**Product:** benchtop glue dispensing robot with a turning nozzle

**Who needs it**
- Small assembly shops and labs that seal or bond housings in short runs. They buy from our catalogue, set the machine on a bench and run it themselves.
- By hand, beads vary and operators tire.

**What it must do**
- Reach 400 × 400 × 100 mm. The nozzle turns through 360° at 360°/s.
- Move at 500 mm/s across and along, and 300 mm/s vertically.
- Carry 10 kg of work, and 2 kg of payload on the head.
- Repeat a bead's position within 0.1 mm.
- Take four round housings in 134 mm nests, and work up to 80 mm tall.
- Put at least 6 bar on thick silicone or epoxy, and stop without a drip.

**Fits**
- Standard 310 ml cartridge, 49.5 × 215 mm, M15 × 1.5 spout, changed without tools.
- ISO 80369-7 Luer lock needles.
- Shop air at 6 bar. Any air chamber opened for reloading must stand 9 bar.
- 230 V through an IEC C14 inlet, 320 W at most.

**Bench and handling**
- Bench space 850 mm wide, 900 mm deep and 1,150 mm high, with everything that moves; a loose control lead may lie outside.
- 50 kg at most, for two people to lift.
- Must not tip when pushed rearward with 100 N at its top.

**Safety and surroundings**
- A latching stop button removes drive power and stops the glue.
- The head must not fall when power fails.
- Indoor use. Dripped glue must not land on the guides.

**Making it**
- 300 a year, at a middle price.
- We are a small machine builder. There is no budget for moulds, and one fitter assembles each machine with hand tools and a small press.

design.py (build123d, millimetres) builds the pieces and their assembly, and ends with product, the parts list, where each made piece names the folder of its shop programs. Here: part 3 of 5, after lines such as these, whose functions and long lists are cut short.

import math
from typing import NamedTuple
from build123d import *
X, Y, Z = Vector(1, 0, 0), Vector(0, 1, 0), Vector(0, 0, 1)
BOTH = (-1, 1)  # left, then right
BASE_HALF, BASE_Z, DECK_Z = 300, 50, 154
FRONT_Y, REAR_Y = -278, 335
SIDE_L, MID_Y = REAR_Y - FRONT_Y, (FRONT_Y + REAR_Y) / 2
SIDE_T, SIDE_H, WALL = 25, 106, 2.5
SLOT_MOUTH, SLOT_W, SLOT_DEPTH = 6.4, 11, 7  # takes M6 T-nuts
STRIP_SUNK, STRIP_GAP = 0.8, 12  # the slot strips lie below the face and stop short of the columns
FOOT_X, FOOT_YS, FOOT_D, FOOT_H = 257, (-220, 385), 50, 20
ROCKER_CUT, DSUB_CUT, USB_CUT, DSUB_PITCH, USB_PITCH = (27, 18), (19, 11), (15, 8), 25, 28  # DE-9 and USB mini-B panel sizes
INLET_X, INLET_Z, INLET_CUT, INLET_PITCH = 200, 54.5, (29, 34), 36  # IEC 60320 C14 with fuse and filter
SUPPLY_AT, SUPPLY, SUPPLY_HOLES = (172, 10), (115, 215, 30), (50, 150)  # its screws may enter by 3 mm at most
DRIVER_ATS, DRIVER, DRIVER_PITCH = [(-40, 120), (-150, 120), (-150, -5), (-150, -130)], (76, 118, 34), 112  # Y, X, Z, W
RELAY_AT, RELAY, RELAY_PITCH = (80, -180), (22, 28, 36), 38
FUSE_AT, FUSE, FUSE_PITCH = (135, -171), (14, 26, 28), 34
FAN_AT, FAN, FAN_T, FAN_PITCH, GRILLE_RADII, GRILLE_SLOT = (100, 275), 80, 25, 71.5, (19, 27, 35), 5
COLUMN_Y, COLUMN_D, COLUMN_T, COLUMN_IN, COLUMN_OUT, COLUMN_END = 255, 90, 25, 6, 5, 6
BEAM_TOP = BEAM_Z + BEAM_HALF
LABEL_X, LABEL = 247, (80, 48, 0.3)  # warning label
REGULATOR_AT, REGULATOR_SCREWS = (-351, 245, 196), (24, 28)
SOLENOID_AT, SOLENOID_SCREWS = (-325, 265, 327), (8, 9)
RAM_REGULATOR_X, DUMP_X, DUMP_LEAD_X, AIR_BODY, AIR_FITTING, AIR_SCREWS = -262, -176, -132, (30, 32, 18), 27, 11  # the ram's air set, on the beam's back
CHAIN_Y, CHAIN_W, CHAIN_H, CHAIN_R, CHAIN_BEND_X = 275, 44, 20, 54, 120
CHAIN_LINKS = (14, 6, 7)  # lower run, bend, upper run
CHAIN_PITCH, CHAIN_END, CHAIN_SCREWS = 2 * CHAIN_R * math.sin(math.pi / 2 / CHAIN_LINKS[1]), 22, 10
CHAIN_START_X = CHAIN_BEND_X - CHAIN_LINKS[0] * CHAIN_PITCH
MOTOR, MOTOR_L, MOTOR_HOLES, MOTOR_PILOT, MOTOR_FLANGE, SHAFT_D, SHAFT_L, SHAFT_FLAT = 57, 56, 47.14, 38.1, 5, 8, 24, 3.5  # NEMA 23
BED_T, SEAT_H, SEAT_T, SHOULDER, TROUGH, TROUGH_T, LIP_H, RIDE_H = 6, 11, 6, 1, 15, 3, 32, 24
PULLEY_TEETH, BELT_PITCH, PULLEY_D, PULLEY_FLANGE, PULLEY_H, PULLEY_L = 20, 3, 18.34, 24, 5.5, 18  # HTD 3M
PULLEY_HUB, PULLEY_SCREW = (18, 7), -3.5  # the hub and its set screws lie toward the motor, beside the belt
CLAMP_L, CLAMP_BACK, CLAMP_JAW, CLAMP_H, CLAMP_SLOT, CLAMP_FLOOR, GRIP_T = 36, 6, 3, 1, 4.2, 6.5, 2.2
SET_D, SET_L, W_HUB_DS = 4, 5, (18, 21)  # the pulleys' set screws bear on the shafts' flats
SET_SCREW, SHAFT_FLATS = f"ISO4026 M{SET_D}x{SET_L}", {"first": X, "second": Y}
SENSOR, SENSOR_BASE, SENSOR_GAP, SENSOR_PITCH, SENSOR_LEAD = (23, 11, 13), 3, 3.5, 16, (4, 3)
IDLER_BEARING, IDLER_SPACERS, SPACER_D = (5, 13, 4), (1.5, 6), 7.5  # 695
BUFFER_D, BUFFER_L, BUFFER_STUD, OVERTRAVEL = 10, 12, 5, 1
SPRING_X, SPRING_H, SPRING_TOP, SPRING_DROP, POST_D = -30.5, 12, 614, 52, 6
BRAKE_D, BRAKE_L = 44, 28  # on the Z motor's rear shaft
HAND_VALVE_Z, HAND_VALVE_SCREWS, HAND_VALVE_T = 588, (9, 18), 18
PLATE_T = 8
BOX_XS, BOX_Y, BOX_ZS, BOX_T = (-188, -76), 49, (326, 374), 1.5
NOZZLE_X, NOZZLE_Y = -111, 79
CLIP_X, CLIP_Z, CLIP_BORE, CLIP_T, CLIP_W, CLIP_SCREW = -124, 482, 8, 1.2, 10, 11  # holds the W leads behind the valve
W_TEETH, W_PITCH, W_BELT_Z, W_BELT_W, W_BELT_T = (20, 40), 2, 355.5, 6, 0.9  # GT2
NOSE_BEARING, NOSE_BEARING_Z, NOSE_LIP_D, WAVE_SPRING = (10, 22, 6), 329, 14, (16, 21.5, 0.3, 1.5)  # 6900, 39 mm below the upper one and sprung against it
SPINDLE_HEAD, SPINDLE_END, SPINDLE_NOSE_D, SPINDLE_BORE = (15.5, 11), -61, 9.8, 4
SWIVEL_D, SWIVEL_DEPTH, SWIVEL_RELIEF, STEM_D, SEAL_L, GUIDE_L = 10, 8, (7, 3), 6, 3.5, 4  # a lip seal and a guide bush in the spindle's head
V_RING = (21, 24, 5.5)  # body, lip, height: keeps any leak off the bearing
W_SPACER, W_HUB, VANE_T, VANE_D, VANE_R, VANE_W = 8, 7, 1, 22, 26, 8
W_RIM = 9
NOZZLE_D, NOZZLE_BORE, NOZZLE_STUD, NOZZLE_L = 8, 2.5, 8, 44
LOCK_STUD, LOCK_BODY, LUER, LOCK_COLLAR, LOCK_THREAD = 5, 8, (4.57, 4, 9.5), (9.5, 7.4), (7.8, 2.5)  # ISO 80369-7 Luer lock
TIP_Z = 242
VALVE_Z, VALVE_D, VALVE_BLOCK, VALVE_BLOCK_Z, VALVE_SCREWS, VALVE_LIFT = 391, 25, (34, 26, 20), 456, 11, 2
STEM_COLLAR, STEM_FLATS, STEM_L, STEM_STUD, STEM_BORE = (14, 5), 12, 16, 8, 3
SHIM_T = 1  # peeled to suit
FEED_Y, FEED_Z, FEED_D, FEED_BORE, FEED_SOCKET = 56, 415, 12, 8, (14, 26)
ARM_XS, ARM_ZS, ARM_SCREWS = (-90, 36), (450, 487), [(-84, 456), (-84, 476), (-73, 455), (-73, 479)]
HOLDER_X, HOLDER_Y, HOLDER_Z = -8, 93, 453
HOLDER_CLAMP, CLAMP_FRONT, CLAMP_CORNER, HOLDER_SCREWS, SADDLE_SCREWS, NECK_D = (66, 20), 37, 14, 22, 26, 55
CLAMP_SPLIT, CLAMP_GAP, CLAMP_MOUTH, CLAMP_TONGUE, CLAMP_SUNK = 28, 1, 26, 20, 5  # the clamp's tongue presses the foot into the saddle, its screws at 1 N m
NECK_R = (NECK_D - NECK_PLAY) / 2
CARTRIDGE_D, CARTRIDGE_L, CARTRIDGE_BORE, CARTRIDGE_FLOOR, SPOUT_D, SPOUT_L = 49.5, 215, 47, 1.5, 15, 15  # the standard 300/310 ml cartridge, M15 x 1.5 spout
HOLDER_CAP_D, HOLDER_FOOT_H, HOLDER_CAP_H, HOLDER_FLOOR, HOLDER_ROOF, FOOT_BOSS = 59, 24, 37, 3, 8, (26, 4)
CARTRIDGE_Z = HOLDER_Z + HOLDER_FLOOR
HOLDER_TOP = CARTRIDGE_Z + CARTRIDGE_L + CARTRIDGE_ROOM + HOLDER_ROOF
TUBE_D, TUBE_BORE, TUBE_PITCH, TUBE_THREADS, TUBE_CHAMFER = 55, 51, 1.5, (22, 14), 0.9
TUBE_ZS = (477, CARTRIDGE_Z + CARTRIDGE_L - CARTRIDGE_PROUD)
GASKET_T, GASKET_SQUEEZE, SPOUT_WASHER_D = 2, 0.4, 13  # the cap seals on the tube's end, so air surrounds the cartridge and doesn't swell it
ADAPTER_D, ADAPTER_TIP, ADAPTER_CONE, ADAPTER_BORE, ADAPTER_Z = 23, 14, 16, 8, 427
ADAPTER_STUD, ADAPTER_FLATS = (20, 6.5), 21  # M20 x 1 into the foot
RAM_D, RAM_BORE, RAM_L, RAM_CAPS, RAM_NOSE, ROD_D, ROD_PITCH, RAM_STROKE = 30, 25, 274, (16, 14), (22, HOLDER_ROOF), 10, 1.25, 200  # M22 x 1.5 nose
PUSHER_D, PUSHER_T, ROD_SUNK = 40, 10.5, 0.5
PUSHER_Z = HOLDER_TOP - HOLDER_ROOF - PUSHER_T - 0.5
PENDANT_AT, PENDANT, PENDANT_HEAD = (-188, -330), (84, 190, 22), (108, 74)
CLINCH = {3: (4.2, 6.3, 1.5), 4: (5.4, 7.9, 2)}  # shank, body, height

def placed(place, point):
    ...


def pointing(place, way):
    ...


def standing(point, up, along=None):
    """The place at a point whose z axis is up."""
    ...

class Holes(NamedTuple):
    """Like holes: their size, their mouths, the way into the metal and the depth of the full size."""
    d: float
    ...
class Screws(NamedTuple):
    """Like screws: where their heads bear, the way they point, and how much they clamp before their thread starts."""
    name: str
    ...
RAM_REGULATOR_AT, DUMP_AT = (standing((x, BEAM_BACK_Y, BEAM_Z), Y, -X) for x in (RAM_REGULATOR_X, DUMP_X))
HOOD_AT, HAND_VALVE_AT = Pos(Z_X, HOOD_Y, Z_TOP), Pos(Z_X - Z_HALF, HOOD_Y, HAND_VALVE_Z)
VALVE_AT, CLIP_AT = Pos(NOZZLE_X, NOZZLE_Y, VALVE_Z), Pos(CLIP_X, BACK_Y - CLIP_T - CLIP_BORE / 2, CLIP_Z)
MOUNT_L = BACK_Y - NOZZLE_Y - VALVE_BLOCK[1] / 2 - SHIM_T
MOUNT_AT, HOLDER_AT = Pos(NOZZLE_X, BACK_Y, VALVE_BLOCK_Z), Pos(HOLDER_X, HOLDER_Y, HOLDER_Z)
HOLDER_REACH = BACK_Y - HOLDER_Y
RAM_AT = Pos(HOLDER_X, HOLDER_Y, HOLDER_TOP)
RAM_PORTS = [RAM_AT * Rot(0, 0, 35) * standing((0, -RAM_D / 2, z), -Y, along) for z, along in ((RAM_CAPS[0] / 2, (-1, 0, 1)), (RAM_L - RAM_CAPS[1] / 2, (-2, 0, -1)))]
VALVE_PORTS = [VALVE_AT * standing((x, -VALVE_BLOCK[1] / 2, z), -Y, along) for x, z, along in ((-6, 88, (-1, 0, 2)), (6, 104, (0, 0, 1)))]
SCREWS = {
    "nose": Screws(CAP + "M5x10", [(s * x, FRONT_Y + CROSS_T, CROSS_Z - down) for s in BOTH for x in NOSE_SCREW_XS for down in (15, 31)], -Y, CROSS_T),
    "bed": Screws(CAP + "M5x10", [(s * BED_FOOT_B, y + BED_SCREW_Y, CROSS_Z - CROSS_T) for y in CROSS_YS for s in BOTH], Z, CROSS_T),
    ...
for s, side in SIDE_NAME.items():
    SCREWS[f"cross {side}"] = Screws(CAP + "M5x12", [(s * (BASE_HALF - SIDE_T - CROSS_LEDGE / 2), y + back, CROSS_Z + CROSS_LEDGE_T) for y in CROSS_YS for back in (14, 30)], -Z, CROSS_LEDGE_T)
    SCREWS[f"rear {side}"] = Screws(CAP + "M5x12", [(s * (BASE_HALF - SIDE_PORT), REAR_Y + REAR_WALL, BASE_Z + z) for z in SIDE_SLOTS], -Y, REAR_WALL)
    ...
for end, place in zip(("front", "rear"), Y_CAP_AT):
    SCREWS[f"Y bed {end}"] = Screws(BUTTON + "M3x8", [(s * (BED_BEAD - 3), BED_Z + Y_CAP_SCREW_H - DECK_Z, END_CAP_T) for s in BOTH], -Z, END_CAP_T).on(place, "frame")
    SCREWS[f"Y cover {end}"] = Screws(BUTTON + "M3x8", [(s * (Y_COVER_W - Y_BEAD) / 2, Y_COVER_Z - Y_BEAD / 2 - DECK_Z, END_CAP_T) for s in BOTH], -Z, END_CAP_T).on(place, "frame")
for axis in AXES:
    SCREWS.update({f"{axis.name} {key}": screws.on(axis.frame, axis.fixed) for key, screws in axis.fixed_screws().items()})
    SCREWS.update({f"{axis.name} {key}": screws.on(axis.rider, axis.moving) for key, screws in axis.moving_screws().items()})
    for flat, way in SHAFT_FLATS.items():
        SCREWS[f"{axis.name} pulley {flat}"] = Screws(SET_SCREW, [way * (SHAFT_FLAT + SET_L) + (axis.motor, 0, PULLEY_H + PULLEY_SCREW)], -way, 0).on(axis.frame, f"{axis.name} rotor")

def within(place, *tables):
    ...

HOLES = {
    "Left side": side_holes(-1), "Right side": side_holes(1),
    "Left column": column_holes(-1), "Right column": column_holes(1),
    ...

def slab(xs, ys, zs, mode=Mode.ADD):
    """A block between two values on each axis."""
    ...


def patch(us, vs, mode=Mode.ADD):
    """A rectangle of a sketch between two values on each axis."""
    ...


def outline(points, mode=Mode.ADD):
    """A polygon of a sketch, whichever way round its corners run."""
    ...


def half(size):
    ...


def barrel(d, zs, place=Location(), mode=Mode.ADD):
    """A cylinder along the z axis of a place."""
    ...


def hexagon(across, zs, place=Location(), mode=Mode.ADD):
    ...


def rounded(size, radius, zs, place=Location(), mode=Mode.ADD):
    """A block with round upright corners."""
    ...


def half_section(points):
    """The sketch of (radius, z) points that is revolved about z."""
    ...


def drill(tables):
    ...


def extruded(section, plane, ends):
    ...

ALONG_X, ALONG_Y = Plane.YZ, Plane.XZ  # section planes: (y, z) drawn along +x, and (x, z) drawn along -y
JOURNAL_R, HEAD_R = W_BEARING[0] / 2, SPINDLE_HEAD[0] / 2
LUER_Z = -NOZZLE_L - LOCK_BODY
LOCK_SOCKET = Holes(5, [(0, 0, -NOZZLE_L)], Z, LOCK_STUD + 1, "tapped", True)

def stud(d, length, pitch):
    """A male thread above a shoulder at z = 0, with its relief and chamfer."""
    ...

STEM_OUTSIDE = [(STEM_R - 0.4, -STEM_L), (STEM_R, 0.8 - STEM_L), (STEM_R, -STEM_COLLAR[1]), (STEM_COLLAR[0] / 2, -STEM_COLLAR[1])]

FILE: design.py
def make_swivel_stem():
    """Stands still under the valve, and runs in the bush and the lip seal of the spindle's head; it clears the steel by 0.5."""
    with BuildPart() as stem:
        revolve(half_section([(STEM_BORE / 2, -STEM_L), *STEM_OUTSIDE, (STEM_COLLAR[0] / 2, 0), *stud(8, STEM_STUD, 1), (STEM_BORE / 2, STEM_STUD)]), Axis.Z)
        for s in BOTH:
            slab((s * STEM_FLATS / 2, s * STEM_COLLAR[0]), half(STEM_COLLAR[0]), (-STEM_COLLAR[1], 0), Mode.SUBTRACT)
    return stem.part


def make_valve_mount():
    with BuildPart() as mount:
        slab(half(VALVE_BLOCK[0]), (-MOUNT_L, 0), half(VALVE_BLOCK[2]))
        drill(HOLES["Valve mount"])
    return mount.part


def make_holder_arm():
    with BuildPart() as arm:
        slab((0, ARM_XS[1] - ARM_XS[0]), (0, PLATE_T), (0, ARM_ZS[1] - ARM_ZS[0]))
        drill(HOLES["Holder arm"])
    return arm.part


def clamp_half(s):
    """The saddle (1) that wraps the holder's foot, or the clamp (-1) that closes its mouth."""
    split = -CLAMP_SPLIT - CLAMP_GAP * (s < 0)
    with BuildSketch() as shape:
        patch(half(HOLDER_CLAMP[0]), (-CLAMP_FRONT, HOLDER_REACH))
        fillet(shape.vertices().group_by(Axis.Y)[0], CLAMP_CORNER)
        patch(half(HOLDER_CLAMP[0]), (split, split - s * HOLDER_CLAMP[0]), Mode.SUBTRACT)
        if s > 0:
            patch(half(CLAMP_MOUTH), (split, 0), Mode.SUBTRACT)
        else:
            patch(half(CLAMP_TONGUE), (split, 0))
            fillet([v for v in shape.vertices() if abs(v.Y - split) < 0.1 and abs(v.X) < CLAMP_MOUTH / 2], 4.5)
        Circle(NECK_D / 2 if s > 0 else NECK_R, mode=Mode.SUBTRACT)
    return shape.sketch


def make_holder_saddle():
    with BuildPart() as saddle:
        extrude(clamp_half(1), HOLDER_CLAMP[1])
        drill(HOLES["Holder saddle"])
    return saddle.part


def make_holder_clamp():
    with BuildPart() as clamp:
        extrude(clamp_half(-1), HOLDER_CLAMP[1])
        drill(HOLES["Holder clamp"])
    return clamp.part


TUBE_L, TUBE_R, CAP_R = TUBE_ZS[1] - TUBE_ZS[0], TUBE_D / 2, HOLDER_CAP_D / 2


def make_holder_tube():
    """M55 x 1.5 at both ends; the lower one is set in the foot with thread sealant."""
    with BuildPart() as tube:
        barrel(TUBE_D, (0, TUBE_L))
        chamfer(tube.edges().filter_by(GeomType.CIRCLE), TUBE_CHAMFER)
        barrel(TUBE_BORE, (0, TUBE_L), mode=Mode.SUBTRACT)
    return tube.part


FOOT_TOP, FOOT_SEAT, NECK_H = HOLDER_CLAMP[1] + HOLDER_FOOT_H, TUBE_ZS[0] - HOLDER_Z, HOLDER_CLAMP[1]
FOOT_OUTSIDE = [(FOOT_BOSS[0] / 2 - 0.5, -FOOT_BOSS[1]), (FOOT_BOSS[0] / 2, 0.5 - FOOT_BOSS[1]), (NECK_R, 0), (NECK_R, NECK_H),
                (CAP_R - 0.5, NECK_H), (CAP_R, NECK_H + 0.5), (CAP_R, FOOT_TOP - 0.5), (CAP_R - 0.5, FOOT_TOP)]
FOOT_INSIDE = [(TUBE_R, FOOT_TOP), (TUBE_R, FOOT_SEAT), (TUBE_BORE / 2, FOOT_SEAT), (TUBE_BORE / 2, HOLDER_FLOOR), (ADAPTER_STUD[0] / 2, HOLDER_FLOOR), (ADAPTER_STUD[0] / 2, -FOOT_BOSS[1])]
CAP_SEAT = TUBE_ZS[1] + GASKET_T - GASKET_SQUEEZE - HOLDER_TOP
CAP_OUTSIDE = [(CAP_R - 0.5, -HOLDER_CAP_H), (CAP_R, 0.5 - HOLDER_CAP_H), (CAP_R, -0.8), (CAP_R - 0.8, 0)]
CAP_INSIDE = [(TUBE_R, -HOLDER_CAP_H), (TUBE_R, CAP_SEAT), (TUBE_BORE / 2, CAP_SEAT), (TUBE_BORE / 2, -HOLDER_ROOF), (RAM_NOSE[0] / 2, -HOLDER_ROOF), (RAM_NOSE[0] / 2, 0)]


def make_holder_foot():
    with BuildPart() as foot:
        revolve(half_section(FOOT_OUTSIDE + FOOT_INSIDE), Axis.Z)
    return foot.part


def make_holder_cap():
    """Knurled for the hand. The ram's nose and the air elbow are set in with thread sealant; the air helps to push the cartridge's piston."""
    with BuildPart() as cap:
        revolve(half_section(CAP_OUTSIDE + CAP_INSIDE[::-1]), Axis.Z)
        drill(HOLES["Holder cap"])
    return cap.part


ADAPTER_SHOULDER = HOLDER_Z - FOOT_BOSS[1] - ADAPTER_Z
ADAPTER_L, ADAPTER_SEAT = ADAPTER_SHOULDER + ADAPTER_STUD[1], CARTRIDGE_Z - SPOUT_L - GASKET_T + GASKET_SQUEEZE - ADAPTER_Z
ADAPTER_OUTSIDE = [(ADAPTER_TIP / 2 - 0.5, 0), (ADAPTER_TIP / 2, 0.5), (ADAPTER_D / 2, ADAPTER_CONE), (ADAPTER_D / 2, ADAPTER_SHOULDER)]
ADAPTER_SCREW = [(r, ADAPTER_SHOULDER + z) for r, z in stud(*ADAPTER_STUD, 1)]
ADAPTER_THREADS = ((SPOUT_D, 1.5, 13), (10, 1, 7))  # size, pitch and depth: the spout above, the elbow below


def make_adapter():
    """Set in the foot with thread sealant, and stays there: the cartridge is screwed into it until its spout seals on the washer."""
    (top, top_pitch, top_depth), (low, low_pitch, low_depth) = ADAPTER_THREADS
    with BuildPart() as adapter:
        revolve(half_section([(ADAPTER_BORE / 2, 0), *ADAPTER_OUTSIDE, *ADAPTER_SCREW, (ADAPTER_BORE / 2, ADAPTER_L)]), Axis.Z)
        drill([Holes(top, [(0, 0, ADAPTER_L)], -Z, top_depth), Holes(top - top_pitch, [(0, 0, ADAPTER_L)], -Z, ADAPTER_L - ADAPTER_SEAT),
               Holes(low, [(0, 0, 0)], Z, low_depth), Holes(low - low_pitch, [(0, 0, 0)], Z, low_depth + 2 * low_pitch, blind=True)])
        for s in BOTH:
            slab((s * ADAPTER_FLATS / 2, s * ADAPTER_D), half(ADAPTER_D), (0, ADAPTER_SHOULDER), Mode.SUBTRACT)
    return adapter.part


PUSHER_OUTSIDE = [(PUSHER_D / 2 - 1, 0), (PUSHER_D / 2, 1), (PUSHER_D / 2, PUSHER_T)]


def make_pusher():
    """Thread-locked on the ram's rod"""
    with BuildPart() as pusher:
        revolve(half_section([(ROD_D / 2, 0), *PUSHER_OUTSIDE, (ROD_D / 2, PUSHER_T)]), Axis.Z)
    return pusher.part


FEED_L = HOLDER_X - NOZZLE_X - 2 * FEED_SOCKET[0]


def make_feed_tube():
    with BuildPart() as tube:
        barrel(FEED_D, half(FEED_L))
        barrel(FEED_BORE, half(FEED_L), mode=Mode.SUBTRACT)
    return tube.part


# ================================================================ bought pieces
HEADS = {"ISO4762": {3: (5.5, 3, 2.5), 4: (7, 4, 3), 5: (8.5, 5, 4), 6: (10, 6, 5)}, "ISO7380": {3: (5.7, 1.65, 2), 4: (7.6, 2.2, 2.5)},
         "ISO10642": {4: (8.96, 2.48, 2.5)}, "ISO4026": {4: (4, 0, 2)}, "ISO4017": {4: (7, 2.8, 7)}}  # across, high, key


def make_screw(name):
    screw = Screws(name, [], Z, 0)
    kind, r, length = name.split()[0], screw.d / 2, screw.length
    across, high, key = HEADS[kind][screw.d]
    rim, tip = across / 2, 0.24 * r
    head, top = {"ISO4762": ([(r, 0), (rim, 0), (rim, 0.9 * high), (0.9 * rim, high)], high),
                 "ISO7380": ([(r, 0), (rim, 0), (rim, 0.15 * high), (0.82 * rim, 0.55 * high), (0.45 * rim, high)], high),
                 "ISO10642": ([(r, -high), (rim, 0)], 0), "ISO4026": ([(r, 0)], 0), "ISO4017": ([(r, 0)], 0)}[kind]
    with BuildPart() as part:
        revolve(half_section([(0, -length), (r - tip, -length), (r, tip - length), *head, (0, top)]), Axis.Z)
        if kind == "ISO4017":
            hexagon(key, (0, high))
        else:
            hexagon(key, (top - 0.55 * (high or screw.d), top), mode=Mode.SUBTRACT)
    return part.part


def make_ring(bore, outside, width):
    with BuildPart() as ring:
        barrel(outside, (0, width))
        barrel(bore, (0, width), mode=Mode.SUBTRACT)
    return ring.part


def make_nut(d, across, high):
    with BuildPart() as nut:
        hexagon(across, (0, high))
        barrel(d, (0, high), mode=Mode.SUBTRACT)
    return nut.part


def make_clinch_nut(d):
    shank, body, high = CLINCH[d]
    with BuildPart() as nut:
        revolve(half_section([(d / 2, -0.9), (shank / 2, -0.9), (shank / 2, 0), (body / 2, 0), (body / 2, high), (d / 2, high)]), Axis.Z)
    return nut.part


def make_pin(d, length):
    with BuildPart() as pin:
        barrel(d, (0, length))
        chamfer(pin.edges().filter_by(GeomType.CIRCLE), d / 10)
    return pin.part


def make_t_nut():
    with BuildPart() as nut:
        slab(half(16), half(SLOT_W - 0.6), (0.4 - SLOT_DEPTH, -WALL))
        slab(half(16), half(SLOT_MOUTH - 0.4), (-WALL, -1))
        barrel(6, (-SLOT_DEPTH, 0), mode=Mode.SUBTRACT)
    return nut.part


SIDE_STRIP_L, TOP_STRIP_L = COLUMN_Y - COLUMN_D / 2 - FRONT_Y - STRIP_GAP, SIDE_L - STRIP_GAP


def make_strip(mouth, lip, length):
    """Clips into a T-slot; its face lies at z = 0."""
    with BuildPart() as strip:
        with BuildSketch(Plane.YZ):
            leg = [(mouth / 2 - 0.1, 0), (mouth / 2 - 0.1, STRIP_SUNK - lip), (mouth / 2 + 0.4, STRIP_SUNK - lip), (mouth / 2 - 0.3, -lip - 1.5),
                   (mouth / 2 - 0.8, -lip - 1.5), (mouth / 2 - 0.8, -0.7)]
            outline(leg + [(-u, v) for u, v in leg[::-1]])
        extrude(amount=length)
    return strip.part


def make_bush(d, wall, length=0):
    """Snaps into a hole and keeps the wires off its edges"""
    r, end = d / 2, -max(length, wall + 2.3)
    with BuildPart() as bush:
        revolve(half_section([(r - 1.1, 1.2), (r + 1.2, 1.2), (r + 1.2, 0), (r - 0.1, 0), (r - 0.1, -wall - 0.1), (r + 0.4, -wall - 0.1), (r - 0.3, -wall - 2),
                              (r - 0.3, end), (r - 1.1, end)]), Axis.Z)
    return bush.part


def make_cable_clip():
    r = CLIP_BORE / 2 + CLIP_T
    with BuildPart() as clip:
        with BuildSketch(Plane.YZ):
            Circle(r)
            patch((r - 2 * CLIP_T, r), (0, CLIP_SCREW + CLIP_W / 2))
            Circle(CLIP_BORE / 2, mode=Mode.SUBTRACT)
        extrude(amount=CLIP_W / 2, both=True)
        drill(within(CLIP_AT, SCREWS["clip"].clear()))
    return clip.part


def make_label():
    with BuildPart() as label:
        rounded(LABEL[:2], 4, (0, LABEL[2]))
    return label.part


def make_foot():
    with BuildPart() as foot:
        revolve(half_section([(0, 0), (FOOT_D / 2, 0), (FOOT_D / 2, 8), (FOOT_D / 2 - 6, FOOT_H - 3), (10, FOOT_H), (4, FOOT_H), (4, 8), (0, 8)]), Axis.Z)
        fillet(foot.edges().filter_by(GeomType.CIRCLE).filter_by(lambda e: e.radius > 15), 3)
    return foot.part


FOOT_STUD_TOP = BASE_Z + 16


def make_foot_stud(top):
    with BuildPart() as spindle:
        barrel(8, (8, top))
        hexagon(13, (FOOT_H, FOOT_H + 6))
    return spindle.part


MOTOR_SOCKET, MOTOR_END = (MOTOR / 2 + 1.5, -13, 10 - MOTOR_L), 3


def motor_outline():
    with BuildSketch() as shape:
        Rectangle(MOTOR, MOTOR)
        with GridLocations(MOTOR_HOLES + 10, MOTOR_HOLES + 10, 2, 2):
            RectangleRounded(18, 18, 4, mode=Mode.SUBTRACT)
    return shape.sketch

def make_stator():
    with BuildPart() as stator:
        rounded((MOTOR, MOTOR), 4, (-MOTOR_FLANGE, 0))
        extrude(motor_outline(), MOTOR_END - MOTOR_L)
        barrel(MOTOR_PILOT, (0, 1.6))
        slab((MOTOR / 2, MOTOR_SOCKET[0]), (MOTOR_SOCKET[1] - 6, MOTOR_SOCKET[1] + 6), (MOTOR_SOCKET[2] - 4, MOTOR_SOCKET[2] + 4))
        barrel(SHAFT_D + 0.06, (MOTOR_END + 1 - MOTOR_L, 2), mode=Mode.SUBTRACT)
        barrel(33, (9.8 - MOTOR_L, -9.8), mode=Mode.SUBTRACT)
        drill([Holes(5, [(i * MOTOR_HOLES / 2, j * MOTOR_HOLES / 2, 0) for i in BOTH for j in BOTH], -Z, MOTOR_FLANGE)])
    return stator.part


def make_motor_end():
    with BuildPart() as end:
        extrude(Plane.XY.offset(-MOTOR_L) * motor_outline(), MOTOR_END)
    return end.part


def make_brake():
    """Springs apply it and 24 V lifts it: 1 N m holds 105 N at the belt."""
    with BuildPart() as brake:
        barrel(BRAKE_D, (-MOTOR_L - BRAKE_L, -MOTOR_L))
        chamfer(brake.edges().sort_by(Axis.Z)[0], 1.5)
    return brake.part


def make_rotor():
    with BuildPart() as rotor:
        barrel(SHAFT_D, (MOTOR_END + 2 - MOTOR_L, SHAFT_L))
        barrel(32.4, (10 - MOTOR_L, -10))
        slab((SHAFT_FLAT, SHAFT_D), half(SHAFT_D), (4, SHAFT_L), Mode.SUBTRACT)
        slab(half(SHAFT_D), (SHAFT_FLAT, SHAFT_D), (4, SHAFT_L), Mode.SUBTRACT)
    return rotor.part


def toothed(teeth, d, groove, flange, length):
    """A flanged pulley's rim from z = 0."""
    with BuildSketch(mode=Mode.PRIVATE) as rim:
        Circle(d / 2)
        with PolarLocations(d / 2 - groove / 8, teeth, 180 / teeth):
            Circle(groove / 2, mode=Mode.SUBTRACT)
    extrude(rim.sketch, length)
    barrel(flange, (0, 1))
    barrel(flange, (length - 1, length))


def make_drive_pulley():
    with BuildPart() as pulley:
        toothed(PULLEY_TEETH, PULLEY_D, 1.9, PULLEY_FLANGE, PULLEY_L)
        barrel(PULLEY_HUB[0], (-PULLEY_HUB[1], 0))
        barrel(SHAFT_D, (-PULLEY_HUB[1], PULLEY_L), mode=Mode.SUBTRACT)
        for way in SHAFT_FLATS.values():
            barrel(SET_D, (0, PULLEY_D), standing((0, 0, PULLEY_SCREW), way), Mode.SUBTRACT)
    return pulley.part


def make_idler():
    with BuildPart() as idler:
        toothed(PULLEY_TEETH, PULLEY_D, 1.9, PULLEY_FLANGE, PULLEY_L)
        barrel(IDLER_BEARING[1] - 0.012, (1, PULLEY_L), mode=Mode.SUBTRACT)
        barrel(IDLER_BEARING[1] - 2, (0, 1), mode=Mode.SUBTRACT)
    return idler.part


W_PULLEY_DS = [teeth * W_PITCH / math.pi - 0.5 for teeth in W_TEETH]


def make_w_pulley(k, bore, screw_ways):
    """The middle of its teeth lies at z = 0, its hub toward -z."""
    with BuildPart() as pulley:
        toothed(W_TEETH[k], W_PULLEY_DS[k], 1.1, W_PULLEY_DS[k] + 4, W_RIM)
        barrel(W_HUB_DS[k], (-W_HUB, 0))
        barrel(bore, (-W_HUB, W_RIM), mode=Mode.SUBTRACT)
        for way in screw_ways:
            barrel(SET_D, (0, W_HUB_DS[k]), standing((0, 0, -W_HUB / 2), way), Mode.SUBTRACT)
    with BuildPart() as centred:
        with Locations((0, 0, -W_RIM / 2)):
            add(pulley.part)
    return centred.part


def make_belt(wheels, thickness, width):
    (x0, y0, d0), (x1, y1, d1) = wheels
    reach = math.hypot(x1 - x0, y1 - y0)
    heading, spread = math.atan2(y1 - y0, x1 - x0), math.acos((d0 - d1) / 2 / reach)
    with BuildPart() as belt:
        with BuildSketch():
            for extra, mode in ((thickness, Mode.ADD), (0, Mode.SUBTRACT)):
                on = lambda k, turn: (wheels[k][0] + (wheels[k][2] / 2 + extra) * math.cos(heading + turn), wheels[k][1] + (wheels[k][2] / 2 + extra) * math.sin(heading + turn))
                with BuildLine():
                    ThreePointArc(on(0, spread), on(0, math.pi), on(0, -spread))
                    Line(on(0, -spread), on(1, -spread))
                    ThreePointArc(on(1, -spread), on(1, 0), on(1, spread))
                    Line(on(1, spread), on(0, spread))
                make_face(mode=mode)
        extrude(amount=width, dir=Z)
    return belt.part


def make_grip_plate():
    with BuildPart() as plate:
        slab(half(CLAMP_L), (PULLEY_D / 2 - GRIP_T, PULLEY_D / 2), (CLAMP_FLOOR, RIDE_H - 0.5))
    return plate.part


def rail_section(guide, play=0):
    with BuildSketch() as section:
        patch(half(guide.width + 2 * play), (0, guide.high + play))
        for s in BOTH:
            patch((s * (guide.width / 2 - 1 + play), s * guide.width), (guide.high - 3.5 + play, guide.high - 1.5 - play), Mode.SUBTRACT)
    return section.sketch


def make_rail(guide, length):
    count = math.ceil(length / guide.pitch)
    with BuildPart() as rail:
        extruded(rail_section(guide), ALONG_X, half(length))
        drill([Holes(3.5, [((k - (count - 1) / 2) * guide.pitch, 0, guide.high) for k in range(count)], -Z, guide.high, bore=(6, 4.5))])
    return rail.part


def block_holes(guide):
    return Holes(3, [(i * guide.holes / 2, j * guide.holes / 2, guide.block[2]) for i in BOTH for j in BOTH], -Z, 4)


def make_block(guide):
    length, width, high, gap = guide.block
    with BuildPart() as block:
        slab(half(length - 13), half(width), (gap, high))
        slab(half(length), half(width - 0.6), (gap, high - 0.5))
        extrude(ALONG_X * rail_section(guide, 0.04), length, both=True, mode=Mode.SUBTRACT)
        drill([block_holes(guide)])
    return block.part


def make_buffer():
    with BuildPart() as buffer:
        barrel(BUFFER_D, (0, BUFFER_L))
        fillet(buffer.edges().sort_by(Axis.Z)[-1], 0.5)
        barrel(3, (-BUFFER_STUD, 0))
    return buffer.part


def make_sensor():
    with BuildPart() as sensor:
        rounded(SENSOR[:2], 2, (0, SENSOR_BASE))
        for s in BOTH:
            slab(half(6), (s * SENSOR_GAP / 2, s * SENSOR[1] / 2), (SENSOR_BASE, SENSOR[2]))
        drill([Holes(3.2, [(s * SENSOR_PITCH / 2, 0, SENSOR_BASE) for s in BOTH], -Z, SENSOR_BASE)])
    return sensor.part


def make_spring_post():
    with BuildPart() as post:
        barrel(POST_D, (0, 16))
        hexagon(7, (0, 3))
        barrel(4, (-5, 0))
        barrel(2.5, half(POST_D), standing((0, 0, SPRING_H), X), Mode.SUBTRACT)
    return post.part


def chain_pins():
    """The pins' places from the fixed end, x along the beam and z up from its top."""
    lower, bend, upper = CHAIN_LINKS
    low, turn = CHAIN_H / 2, [math.pi * k / bend for k in range(bend)]
    return ([(CHAIN_START_X + k * CHAIN_PITCH, low) for k in range(1, lower)] + [(CHAIN_BEND_X + CHAIN_R * math.sin(t), low + CHAIN_R * (1 - math.cos(t))) for t in turn]
            + [(CHAIN_BEND_X - k * CHAIN_PITCH, low + 2 * CHAIN_R) for k in range(upper + 1)])


CHAIN_AT, CHAIN_CHEEK, CHAIN_PIN, CHAIN_PLAY = Pos(0, CHAIN_Y, BEAM_TOP), 4, 6, 0.2
CHAIN_PINS = chain_pins()
CHAIN_HEADINGS = [math.degrees(math.atan2(b[1] - a[1], b[0] - a[0])) % 360 for a, b in zip(CHAIN_PINS, CHAIN_PINS[1:])] + [180]
CHAIN_LINK_ATS = [CHAIN_AT * Pos(x, 0, z) * Rot(0, -turn, 0) for (x, z), turn in zip(CHAIN_PINS, CHAIN_HEADINGS)]
ROLLING = range(CHAIN_LINKS[0] - 2, len(CHAIN_PINS))  # the links before these never leave the beam


def chain_cheeks(length, eyes=True, pins=True):
    """Both cheeks of a link that runs from x = 0: eyes outside at its start, pins on inner tongues at its end."""
    r, outer = CHAIN_H / 2, CHAIN_W / 2
    with BuildSketch(mode=Mode.PRIVATE) as outside:
        patch((0, length - (r - 1.5) * pins), half(CHAIN_H))
        if eyes:
            Circle(r)
            Circle((CHAIN_PIN + CHAIN_PLAY) / 2, mode=Mode.SUBTRACT)
        if pins:
            with Locations((length, 0)):
                Circle(r + 0.5, mode=Mode.SUBTRACT)
    with BuildSketch(mode=Mode.PRIVATE) as inside:
        patch(((r - 1.5) * eyes, length), half(CHAIN_H))
        if pins:
            with Locations((length, 0)):
                Circle(r)
        if eyes:
            Circle(r + 0.5, mode=Mode.SUBTRACT)
    for s in BOTH:
        between = lambda a, b: sorted((s * a, s * b))
        extruded(outside.sketch, ALONG_Y, between(outer - (CHAIN_CHEEK - CHAIN_PLAY) / 2, outer))
        extruded(inside.sketch, ALONG_Y, between(outer - CHAIN_CHEEK, outer - (CHAIN_CHEEK + CHAIN_PLAY) / 2))
        slab(((r + 0.6) * eyes, length - (r + 0.6) * pins), between(outer - CHAIN_CHEEK, outer), half(CHAIN_H))
        if pins:
            barrel(CHAIN_PIN, between(outer - CHAIN_CHEEK / 2 - CHAIN_PLAY, outer - 0.3), standing((length, 0, 0), Y))


def chain_bar(xs, s):
    slab(xs, half(CHAIN_W - 2 * CHAIN_CHEEK), (s * (CHAIN_H / 2 - WALL), s * CHAIN_H / 2))


def make_chain_link():
    with BuildPart() as link:
        chain_cheeks(CHAIN_PITCH)
        for s in BOTH:
            chain_bar((CHAIN_H / 2 + 0.6, CHAIN_PITCH - 3), s)
    return link.part


CHAIN_FOOT_AT = CHAIN_AT * Pos(CHAIN_START_X, 0, CHAIN_H / 2)


def make_chain_foot():
    with BuildPart() as bracket:
        chain_cheeks(CHAIN_PITCH, eyes=False)
        chain_bar((0, CHAIN_PITCH - 3), -1)
        drill(within(CHAIN_FOOT_AT, SCREWS["chain foot"].clear()))
    return bracket.part


def make_chain_head():
    with BuildPart() as bracket:
        chain_cheeks(CHAIN_END, pins=False)
        chain_bar((CHAIN_H / 2 + 0.6, CHAIN_END), -1)
        drill(within(CHAIN_LINK_ATS[-1], SCREWS["chain head"].clear()))
    return bracket.part


def make_button():
    with BuildPart() as button:
        revolve(half_section([(0, -20), (4.5, -20), (4.5, -14), (6, -14), (6, 0), (7, 0), (7, 0.8), (5.8, 2), (4.4, 2), (4.4, 1), (0, 1)]), Axis.Z)
    return button.part


def make_button_cap():
    with BuildPart() as cap:
        barrel(8.2, (1, 4.2))
        fillet(cap.edges().sort_by(Axis.Z)[-1], 1)
    return cap.part


def make_stop_body():
    with BuildPart() as body:
        revolve(half_section([(0, -28), (7, -28), (7, -14), (8, -14), (8, 0), (9.5, 0), (9.5, 9), (0, 9)]), Axis.Z)
    return body.part


def make_stop_head():
    with BuildPart() as head:
        barrel(24, (9, 18))
        fillet(head.edges().sort_by(Axis.Z)[-1], 3.5)
    return head.part


ROCKER_SHROUD = 30  # an insulating collar reaches past the tabs


def make_rocker_body():
    with BuildPart() as body:
        rounded((ROCKER_CUT[0] + 3, ROCKER_CUT[1] + 3), 1, (0, 2))
        rounded((ROCKER_CUT[0] - 0.2, ROCKER_CUT[1] - 0.2), 1.6, (-ROCKER_SHROUD, 0))
        rounded((ROCKER_CUT[0] - 2.2, ROCKER_CUT[1] - 2.2), 0.6, (-ROCKER_SHROUD, -18), mode=Mode.SUBTRACT)
        for s in BOTH:
            with BuildSketch(Plane.XZ):
                edge = s * (ROCKER_CUT[0] / 2 - 0.1)
                outline([(edge, -WALL), (edge + s * 0.6, -WALL), (edge, -WALL - 6)])
            extrude(amount=4, both=True)
        with Locations((0, 0, -21)), GridLocations(14, 9, 2, 2):
            Box(0.8, 6.3, 6)
    return body.part


def make_rocker():
    with BuildPart() as rocker:
        with BuildSketch(Plane.XZ):
            outline([(-11, 2), (11, 2), (11, 6.5), (0, 4), (-11, 3)])
        extrude(amount=7.5, both=True)
    return rocker.part


DSUB_SHELL = (16.5, 8.3)


def make_panel_socket(pitch, body, shell, proud, mouth):
    """Its flange lies behind the panel, whose face is z = 0."""
    with BuildPart() as socket:
        rounded((pitch + 7, 12.5), 2, (-WALL - 4, -WALL))
        rounded(body, 1.5, (-WALL - 14, -WALL))
        rounded(shell, 1.5, (-WALL, proud))
        if mouth:
            slab(half(mouth[0]), half(mouth[1]), (proud - 9, proud), Mode.SUBTRACT)
        drill([Holes(3, [(s * pitch / 2, 0, -WALL) for s in BOTH], -Z, 4)])
    return socket.part


PLUG_L = 52


def make_pendant_plug():
    with BuildPart() as plug:
        with BuildSketch(Plane.XZ) as hood:
            outline([(-17, 2), (17, 2), (17, 18), (9, 36), (-9, 36), (-17, 18)])
            fillet(hood.vertices(), 2)
        extrude(amount=8, both=True)
        revolve(half_section([(0, 36), (5.5, 36), (4, PLUG_L), (0, PLUG_L)]), Axis.Z)
        rounded([size - 0.04 for size in DSUB_SHELL], 1.5, (2, 7.5), mode=Mode.SUBTRACT)  # its shell grips the socket's
    return plug.part


INLET_DEPTH = 55


def make_inlet():
    with BuildPart() as inlet:
        rounded((INLET_PITCH + 9, INLET_CUT[1] + 3), 4, (0, 3))
        rounded((INLET_CUT[0] - 0.6, INLET_CUT[1] - 0.6), 2.5, (-INLET_DEPTH, 0))
        rounded((24, 16), 3, (-14, 3), Pos(0, 5, 0), Mode.SUBTRACT)
        for x, y in ((-7, 3), (7, 3), (0, 7)):
            slab((x - 1, x + 1), (y - 2, y + 2), (-14, -1))
        slab(half(24), (-14, -7), (3, 4))
        drill([Holes(3.4, [(s * INLET_PITCH / 2, 0, 3) for s in BOTH], -Z, 3)])
    return inlet.part


SUPPLY_THREADS = Holes(4, [(i * SUPPLY_HOLES[0] / 2, j * SUPPLY_HOLES[1] / 2, 0) for i in BOTH for j in BOTH], Z, 5)
SUPPLY_TERMINAL_Y, SUPPLY_TERMINAL_Z = 7 - SUPPLY[1] / 2, 18


def make_supply():
    with BuildPart() as supply:
        slab(half(SUPPLY[0]), half(SUPPLY[1]), (0, SUPPLY[2]))
        slab(half(SUPPLY[0] - 4), (-SUPPLY[1] / 2, 14 - SUPPLY[1] / 2), (SUPPLY_TERMINAL_Z, SUPPLY[2]), Mode.SUBTRACT)
        with Locations((0, SUPPLY_TERMINAL_Y, SUPPLY_TERMINAL_Z + 3)), GridLocations(9.5, 0, 10, 1):
            Box(1.2, 13, 6)
        barrel(56, (SUPPLY[2] - 2, SUPPLY[2]), Pos(15, 60, 0), Mode.SUBTRACT)
        drill([SUPPLY_THREADS])
    return supply.part


def make_driver():
    with BuildPart() as driver:
        slab(half(DRIVER[0]), half(DRIVER[1]), (0, 3))
        slab(half(DRIVER[0]), half(DRIVER[1] - 18), (0, DRIVER[2]))
        with Locations((DRIVER[0] / 4, 0, DRIVER[2])), GridLocations(5, 0, 6, 1):
            Box(2.5, DRIVER[1], 12, mode=Mode.SUBTRACT)
        slab((-DRIVER[0] / 2, 12 - DRIVER[0] / 2), half(16), (DRIVER[2] - 10, DRIVER[2]), Mode.SUBTRACT)
        drill([Holes(4.5, [(0, s * DRIVER_PITCH / 2, 3) for s in BOTH], -Z, 3)])
    return driver.part


def make_relay():
    with BuildPart() as relay:
        rounded((RELAY[0], RELAY_PITCH + 8), 4, (0, 2))
        rounded(RELAY[:2], 1.5, (0, RELAY[2]))
        drill([Holes(3.4, [(0, s * RELAY_PITCH / 2, 2) for s in BOTH], -Z, 2)])
    return relay.part


def make_fuse_holder():
    with BuildPart() as holder:
        rounded((FUSE[0], FUSE_PITCH + 8), 4, (0, 2))
        rounded(FUSE[:2], 1.5, (0, FUSE[2]))
        drill([Holes(3.4, [(0, s * FUSE_PITCH / 2, 2) for s in BOTH], -Z, 2)])
    return holder.part


def make_fan():
    with BuildPart() as fan:
        rounded((FAN, FAN), 4, (0, FAN_T))
        barrel(FAN - 4, (0, FAN_T), mode=Mode.SUBTRACT)
        barrel(32, (1, FAN_T))
        with Locations((0, 0, FAN_T / 2)), PolarLocations(FAN / 3, 7):
            Box(FAN / 3 - 3, 18, 1.2, rotation=(40, 0, 0))
        drill([Holes(4.4, [(i * FAN_PITCH / 2, j * FAN_PITCH / 2, FAN_T) for i in BOTH for j in BOTH], -Z, FAN_T)])
    return fan.part


def make_pendant():
    width, length, high = PENDANT
    with BuildPart() as case:
        with BuildSketch() as plan:
            edge = [(width / 2, 0), (width / 2, length - PENDANT_HEAD[1] - 14), (PENDANT_HEAD[0] / 2, length - PENDANT_HEAD[1]), (PENDANT_HEAD[0] / 2, length)]
            outline(edge + [(-x, y) for x, y in edge[::-1]])
            fillet(plan.vertices(), 11)
        extrude(amount=high)
        fillet(case.edges().group_by(Axis.Z)[0] + case.edges().group_by(Axis.Z)[-1], 3)
        with BuildSketch(Plane.XY.offset(high / 2)):  # the seam between its shells
            add(plan.sketch)
            offset(amount=-0.6, mode=Mode.SUBTRACT)
        extrude(amount=0.5, both=True, mode=Mode.SUBTRACT)
        for size, y in (PENDANT_KEYPAD, PENDANT_DISPLAY):
            rounded(size, 5, (high - 1, high), Pos(0, y, 0), Mode.SUBTRACT)
        rounded((30, 14), 4, (-2, 16), standing((0, 0, high / 2), -Y, X))
        barrel(10, (16, PENDANT_BOOT), standing((0, 0, high / 2), -Y))
    return case.part


PENDANT_KEYPAD, PENDANT_DISPLAY, PENDANT_BOOT = ((74, 106), 59), ((90, 54), 153), 40


def make_pendant_panel(size):
    with BuildPart() as panel:
        rounded(size, 5, (-1, 0))
    return panel.part


def make_pendant_keys():
    with BuildPart() as keys:
        rounded((PENDANT_KEYPAD[0][0] - 8, 46), 2, (0, 0.3), Pos(0, -25, 0))
        with BuildSketch(), Locations((0, -25)), GridLocations(16.5, 15, 4, 3):
            RectangleRounded(13, 12, 2)
        extrude(amount=1.4)
    return keys.part


def make_pendant_keypad():
    with BuildPart() as keypad:
        rounded(PENDANT_KEYPAD[0], 5, (-1, 0))
        with BuildSketch(), Locations((0, 24)), GridLocations(16.5, 12.5, 4, 4):
            RectangleRounded(13, 9, 2)
        extrude(amount=1.4)
    return keypad.part


REGULATOR_PORT = 32


def make_regulator():
    """With its bracket, and a push-in fitting at each end."""
    wall = -BASE_HALF - COLUMN_T - REGULATOR_AT[0]
    with BuildPart() as body:
        rounded((40, 40), 6, (-26, 18))
        slab((wall - 2, wall), half(2 * REGULATOR_SCREWS[0] + 12), (12, REGULATOR_SCREWS[1] + 6))
        slab((0, wall), half(36), (16, 18))
        barrel(15, (-REGULATOR_PORT, REGULATOR_PORT), standing((0, 0, 0), Y))
        barrel(14, (-22, 6), Pos(0, -REGULATOR_PORT - 4, 0))
        barrel(10, (0, 24), standing((0, 0, 4), -X))
        drill(within(Pos(*REGULATOR_AT), SCREWS["regulator"].clear()))
    return body.part


def make_regulator_knob():
    with BuildPart() as knob:
        revolve(half_section([(0, 18), (17, 18), (17, 34), (13.5, 36), (13.5, 69), (11, 72), (0, 72)]), Axis.Z)
        with Locations((0, 0, 56)), PolarLocations(13.8, 12):
            Box(2, 2, 36, mode=Mode.SUBTRACT)
    return knob.part


def make_filter_bowl():
    with BuildPart() as bowl:
        revolve(half_section([(0, -83), (4, -83), (5, -77), (15.5, -70), (15.5, -26), (13, -26), (13, -68), (0, -74)]), Axis.Z)
    return bowl.part


def make_gauge():
    with BuildPart() as gauge:
        barrel(36, (24, 44), standing((0, 0, 4), -X))
        fillet(gauge.edges().filter_by(GeomType.CIRCLE), 2)
        barrel(30, (42.5, 44), standing((0, 0, 4), -X), Mode.SUBTRACT)
    return gauge.part


SOLENOID_FITTING = 32


def make_solenoid_valve():
    with BuildPart() as valve:
        slab((-22, 0), half(66), half(34))
        for y, way in ((-9, 1), (9, 1), (0, -1)):
            barrel(11, (0, way * SOLENOID_FITTING), Pos(-11, y, 0))
        drill(within(Pos(*SOLENOID_AT), SCREWS["solenoid"].clear()))
    return valve.part


def make_solenoid_coil():
    with BuildPart() as coil:
        rounded((22, 28), 4, (33, 62), standing((-11, 0, 0), -Y, X))
        barrel(12, (62, 67), standing((-11, 0, -2), -Y))
    return coil.part


def air_block():
    """A small valve body that lies on z = 0, with a push-in fitting at each end."""
    rounded(AIR_BODY[:2], 2, (0, AIR_BODY[2]))
    barrel(10, (-AIR_FITTING, AIR_FITTING), standing((0, 0, AIR_BODY[2] / 2), X))
    drill(within(DUMP_AT, SCREWS["dump valve"].clear()))


def make_ram_regulator():
    """Sets the glue's pressure: its knob points to the rear, and its gauge stands above"""
    with BuildPart() as regulator:
        air_block()
        barrel(20, (AIR_BODY[2], AIR_BODY[2] + 26))
        rounded((26, 26), 5, (2, AIR_BODY[2]), Pos(0, AIR_BODY[1] / 2 + 13, 0))
        barrel(22, (AIR_BODY[2] - 1, AIR_BODY[2]), Pos(0, AIR_BODY[1] / 2 + 13, 0), Mode.SUBTRACT)
    return regulator.part


DUMP_COIL = (16, 24)


def make_dump_valve():
    """Feeds the ram while its coil is live, and vents ram and holder when it is not"""
    with BuildPart() as valve:
        air_block()
        rounded(DUMP_COIL, 2, (1, AIR_BODY[2] - 1), Pos(0, (AIR_BODY[1] + DUMP_COIL[1]) / 2, 0))
        barrel(8, (0, AIR_FITTING), standing((0, 0, AIR_BODY[2] / 2), -Y))
    return valve.part


HAND_VALVE, HAND_PORTS, HAND_FITTING = (HAND_VALVE_T, 30, 66), (8, -8), 28


def make_hand_valve():
    with BuildPart() as valve:
        slab((-HAND_VALVE[0], 0), half(HAND_VALVE[1]), half(HAND_VALVE[2]))
        for z, way in (*((z, -Y) for z in HAND_PORTS), (0, Y)):
            barrel(10, (0, HAND_FITTING), standing((-HAND_VALVE[0] / 2 - 2, 0, z), way))
        drill(within(HAND_VALVE_AT, SCREWS["hand valve"].clear()))
    return valve.part


def make_hand_lever():
    with BuildPart() as lever:
        barrel(9, (HAND_VALVE[2] / 2, HAND_VALVE[2] / 2 + 8), Pos(-HAND_VALVE[0] / 2 - 4, 0, 0))
        rounded((16, 30), 6, (HAND_VALVE[2] / 2 + 8, HAND_VALVE[2] / 2 + 16), Pos(-HAND_VALVE[0] / 2 - 4, -4, 0))
    return lever.part


ELBOW_MOUTH = (14, 0, 10)


def make_air_elbow():
    with BuildPart() as elbow:
        barrel(5, (-4, 0))
        hexagon(8, (0, 4))
        barrel(9.5, (4, 15))
        barrel(9, (0, ELBOW_MOUTH[0]), standing((0, 0, ELBOW_MOUTH[2]), X))
    return elbow.part


Y_FITTING, TUBE_GRIP = (5, 13), 8


def make_y_fitting():
    with BuildPart() as fitting:
        barrel(10, (-Y_FITTING[1], 0))
        rounded((2 * Y_FITTING[0] + 9, 9.5), 4, (-3, 4))
        for s in BOTH:
            barrel(9, (4, Y_FITTING[1]), Pos(s * Y_FITTING[0], 0, 0))
            barrel(4, (0, Y_FITTING[1]), Pos(s * Y_FITTING[0], 0, 0), Mode.SUBTRACT)
        barrel(4, (-Y_FITTING[1], 0), mode=Mode.SUBTRACT)
        slab(half(2 * Y_FITTING[0]), half(3), (-1, 2), Mode.SUBTRACT)
    return fitting.part


VALVE_SEAT, VALVE_PISTON = 12, (94, 100)


def make_valve_body():
    """Glue chamber below, air cylinder and stroke screw above."""
    block = VALVE_BLOCK_Z - VALVE_Z
    with BuildPart() as body:
        barrel(VALVE_D, (0, block))
        chamfer(body.edges().sort_by(Axis.Z)[0], 2)
        rounded(VALVE_BLOCK[:2], 1, (block - VALVE_BLOCK[2] / 2, block + VALVE_BLOCK[2] / 2))
        rounded((VALVE_BLOCK[1], VALVE_BLOCK[1]), 3, (block, 114))
        barrel(20, (114, 124))
        barrel(5, (124, 146))
        barrel(9, (146, 152))
        barrel(16, (0, VALVE_BLOCK[1] / 2), standing((0, 0, FEED_Z - VALVE_Z), -Y))
        for d, zs in ((8, (0, STEM_STUD + 1)), (STEM_BORE, (0, VALVE_SEAT)), (9, (VALVE_SEAT, 36)), (5.06, (36, 86)), (16, (86, 108))):
            barrel(d, zs, mode=Mode.SUBTRACT)
        barrel(10, (6, 14), standing((0, 0, FEED_Z - VALVE_Z), -Y), Mode.SUBTRACT)
        barrel(6, (0, 6), standing((0, 0, FEED_Z - VALVE_Z), -Y), Mode.SUBTRACT)
        drill(within(VALVE_AT, SCREWS["valve"].clear(4), *(Holes(5, [port.position], Y, 4.5) for port in VALVE_PORTS), *(Holes(2, [port.position], Y, 9) for port in VALVE_PORTS)))
    return body.part


def make_valve_needle():
    with BuildPart() as needle:
        barrel(5, (VALVE_SEAT, VALVE_PISTON[0]))
        barrel(15.94, VALVE_PISTON)
    return needle.part


FEED_BLOCK, FEED_THREAD = 7, 6


def make_feed_elbow(reach):
    """Threaded toward -z, reach from its middle; the tube's nut points along x."""
    with BuildPart() as elbow:
        barrel(10, (-reach - FEED_THREAD, 0))
        rounded((2 * FEED_BLOCK, 2 * FEED_BLOCK), 3, (-reach, FEED_BLOCK))
        barrel(13, (0, FEED_SOCKET[0]), standing((0, 0, 0), X))
        barrel(6, (-3, FEED_SOCKET[0]), standing((0, 0, 0), X), Mode.SUBTRACT)
        barrel(6, (-reach - FEED_THREAD, 0), mode=Mode.SUBTRACT)
    return elbow.part


def make_feed_nut():
    with BuildPart() as nut:
        hexagon(16, (FEED_SOCKET[0] - 5, FEED_SOCKET[1] - 3), standing((0, 0, 0), X, Y))
        barrel(15, (FEED_SOCKET[1] - 3, FEED_SOCKET[1]), standing((0, 0, 0), X))
        barrel(13, (0, FEED_SOCKET[0]), standing((0, 0, 0), X), Mode.SUBTRACT)
        barrel(FEED_D, FEED_SOCKET, standing((0, 0, 0), X), Mode.SUBTRACT)
    return nut.part


FEED_REACH = NOZZLE_Y - VALVE_BLOCK[1] / 2 - FEED_Y
OUTLET_REACH, OUTLET_NECK = HOLDER_Y - FEED_Y - FEED_REACH, ADAPTER_Z - FEED_Z


def make_outlet_elbow():
    with BuildPart() as elbow:
        barrel(10, (0, OUTLET_NECK + FEED_THREAD))
        rounded((2 * FEED_BLOCK, 2 * FEED_BLOCK), 3, (-FEED_BLOCK, OUTLET_NECK))
        barrel(13.5, (0, OUTLET_REACH), standing((0, 0, 0), -Y))
        barrel(10, (OUTLET_REACH - FEED_THREAD - 1, OUTLET_REACH), standing((0, 0, 0), -Y), Mode.SUBTRACT)
        barrel(6, (-3, OUTLET_REACH), standing((0, 0, 0), -Y), Mode.SUBTRACT)
        barrel(6, (0, OUTLET_NECK + FEED_THREAD), mode=Mode.SUBTRACT)
    return elbow.part


def make_luer_lock():
    """A cone in a threaded collar; z = 0 is the nozzle's shoulder."""
    cone_end, mouth, collar, top = LUER_Z - LUER[2], LUER_Z - LOCK_COLLAR[1], LOCK_COLLAR[0] / 2, LOCK_STUD - NOZZLE_L
    with BuildPart() as lock:
        revolve(half_section([(0, cone_end), (LUER[1] / 2, cone_end), (LUER[0] / 2, LUER_Z), (LOCK_THREAD[0] / 2, LUER_Z), (LOCK_THREAD[0] / 2, mouth), (collar, mouth),
                              (collar, LUER_Z + 2), (LOCK_SOCKET.d / 2, LUER_Z + 2), (LOCK_SOCKET.d / 2, top), (0, top)]), Axis.Z)
        hexagon(7, (LUER_Z + 2, -NOZZLE_L))
        barrel(2, (cone_end, top), mode=Mode.SUBTRACT)
    return lock.part


HUB_ZS = (LUER_Z - 1, LUER_Z - LOCK_COLLAR[1])


def make_needle():
    """Tapered tip whose hub screws into the lock's collar and so onto its cone."""
    (top, low), cone_end, tip = HUB_ZS, LUER_Z - LUER[2], TIP_Z - BOX_ZS[1] - SPINDLE_END
    socket, hub = LUER[0] / 2 - (LUER[0] - LUER[1]) / 2 / LUER[2], LOCK_THREAD[0] / 2
    with BuildPart() as needle:
        revolve(half_section([(0.4, tip), (0.8, tip), (2.6, cone_end), (2.8, low), (hub, low), (hub, top), (socket, top), (LUER[1] / 2, cone_end), (1.6, cone_end - 0.5)]), Axis.Z)
    return needle.part


PISTON_L, PISTON_PLAY = 12, 0.5
PISTON_Z = CARTRIDGE_Z + CARTRIDGE_FLOOR + RAM_STROKE + PISTON_PLAY


def make_cartridge():
    lip, spout = SPOUT_WASHER_D / 2, SPOUT_D / 2
    with BuildPart() as cartridge:
        revolve(half_section([(5, -SPOUT_L), (lip, -SPOUT_L), (lip, 3 - SPOUT_L), (spout, 3 - SPOUT_L), (spout, 0), (CARTRIDGE_D / 2, 0), (CARTRIDGE_D / 2, CARTRIDGE_L),
                              (CARTRIDGE_BORE / 2, CARTRIDGE_L), (CARTRIDGE_BORE / 2, CARTRIDGE_FLOOR), (5, CARTRIDGE_FLOOR)]), Axis.Z)
    return cartridge.part


def make_cartridge_piston():
    with BuildPart() as piston:
        barrel(CARTRIDGE_BORE - 0.04, (0, PISTON_L))
        barrel(PUSHER_D + 2, (PUSHER_Z - PISTON_Z, PISTON_L), mode=Mode.SUBTRACT)
    return piston.part


def make_ram_barrel():
    with BuildPart() as tube:
        barrel(RAM_D, (RAM_CAPS[0], RAM_L - RAM_CAPS[1]))
        barrel(RAM_BORE, (0, RAM_L), mode=Mode.SUBTRACT)
    return tube.part


def ram_port(port):
    """The thread of an air port on its flat, and the passage behind it."""
    seat = RAM_AT.inverse() * port
    barrel(10, (-2, 0), seat)
    barrel(5, (-4.5, 0), seat, Mode.SUBTRACT)
    barrel(2, (-8, 0), seat, Mode.SUBTRACT)
    return placed(seat, (0, 0, -7.5))


def make_ram_nose():
    with BuildPart() as nose:
        barrel(RAM_D, (0, RAM_CAPS[0]))
        barrel(RAM_NOSE[0], (-HOLDER_ROOF, 0))
        barrel(ROD_D + 0.06, (-RAM_NOSE[1], RAM_CAPS[0]), mode=Mode.SUBTRACT)
        barrel(2, (0, RAM_CAPS[0]), Pos(ram_port(RAM_PORTS[0])), Mode.SUBTRACT)
    return nose.part


def make_ram_tail():
    with BuildPart() as tail:
        barrel(RAM_D, (RAM_L - RAM_CAPS[1], RAM_L))
        rounded((14, 14), 2, (RAM_L, RAM_L + 23), Rot(0, 0, 55))
        barrel(7, half(20), Rot(0, 0, 55) * standing((0, 0, RAM_L + 13), X), Mode.SUBTRACT)
        barrel(2, (-RAM_CAPS[1], 0), Pos(ram_port(RAM_PORTS[1])), Mode.SUBTRACT)
    return tail.part


def make_ram_rod():
    top = RAM_L - RAM_CAPS[1]
    with BuildPart() as rod:
        barrel(ROD_D, (PUSHER_Z + ROD_SUNK - HOLDER_TOP, top - 1))
        barrel(RAM_BORE - 0.06, (RAM_CAPS[0] + RAM_STROKE, top))
    return rod.part


def make_lip_seal():
    inner, outer = STEM_D / 2, SWIVEL_D / 2
    with BuildPart() as seal:
        revolve(half_section([(inner - 0.25, 0), (inner + 0.5, 0), (inner + 0.7, 2), (outer - 0.7, 2), (outer - 0.5, 0), (outer + 0.2, 0), (outer, 2), (outer, SEAL_L), (inner, SEAL_L), (inner, 2)]), Axis.Z)
    return seal.part


def make_v_ring():
    """Stretched onto the spindle's head."""
    bore, body, lip, high = 0.96 * HEAD_R, V_RING[0] / 2, V_RING[1] / 2, V_RING[2]
    with BuildPart() as ring:
        revolve(half_section([(bore, 1.8), (lip - 0.4, 0), (lip, 0), (lip, 0.5), (HEAD_R + 1, 2.2), (body, 2.6), (body - 0.5, high), (bore, high)]), Axis.Z)
    return ring.part


def make_nose_bearing(outer):
    bore, outside, width = NOSE_BEARING
    with BuildPart() as ring:
        add(make_ring(13.9, outside, width) if outer else make_ring(bore, 13.8, width))
        with Locations((0, 0, width / 2)):
            Torus((bore + outside) / 4, 1.6 if outer else 1.63, mode=Mode.ADD if outer else Mode.SUBTRACT)
    return ring.part


def make_wave_spring():
    bore, outside, t, high = WAVE_SPRING
    swing = (high + 0.2 - t) / 2
    with BuildPart() as spring:
        for start in (0, 120, 240):
            for turn in range(start, start + 121, 10):
                with BuildSketch(Plane(Rot(0, 0, turn) * Plane.XZ.location)), Locations(((bore + outside) / 4, t / 2 + swing * (1 + math.sin(math.radians(3 * turn))))):
                    Rectangle((outside - bore) / 2, t)
            loft()
    return spring.part


def make_valve_shim():
    """The stem centres the valve in the spindle's bush; then the shim fills the gap behind it, and the screws are tightened"""
    with BuildPart() as shim:
        slab(half(VALVE_BLOCK[0]), (-MOUNT_L - SHIM_T, -MOUNT_L), half(VALVE_BLOCK[2]))
        drill(within(MOUNT_AT, SCREWS["valve"].clear()))
    return shim.part


# ================================================================ wiring and air
def laid(body, d, *corners):
    """Points and headings of a cable that runs straight from corner to corner, bent at 3.2 diameters."""
    points = [Vector(p) for p in corners]
    ways = [(b - a).normalized() for a, b in zip(points, points[1:])]
    through = [(points[0], ways[0])]
    for corner, before, after in zip(points[1:], ways, ways[1:]):
        reach = max(3.2 * d * math.tan(math.radians(before.get_angle(after)) / 2), d)
        through += [(corner - before * reach, before), (corner + after * reach, after)]
    through.append((points[-1], ways[-1]))
    kept = [through[0]] + [b for a, b in zip(through, through[1:]) if (b[0] - a[0]).dot(b[1]) > 0.5]
    return [[body, [round(v, 1) for v in p], [round(v, 3) for v in way]] for p, way in kept]


def draped(start, end, *points):
    """A free loop through (body, x, y, z) points, with given headings at both ends."""
    spots = [Vector(p[1:]) for p in points]
    ways = [Vector(start), *((b - p).normalized() + (p - a).normalized() for a, p, b in zip(spots, spots[1:], spots[2:])), Vector(end)]
    return [[p[0], [round(v, 1) for v in p[1:]], [round(v, 3) for v in way.normalized()]] for p, way in zip(points, ways)]

def in_chain(y, inward=0):
    """Through the middle of each link that rolls."""
    rounded_off = lambda v, digits: [round(c, digits) for c in v]
    return [[f"link {k}", rounded_off(placed(CHAIN_LINK_ATS[k - 1], (CHAIN_PITCH / 2, y - CHAIN_Y, inward)), 1), rounded_off(pointing(CHAIN_LINK_ATS[k - 1], X), 3)] for k in ROLLING]


def cable(d, finish, *stretches):
    return {"d": d, "finish": finish, "through": [point for stretch in stretches for point in stretch]}
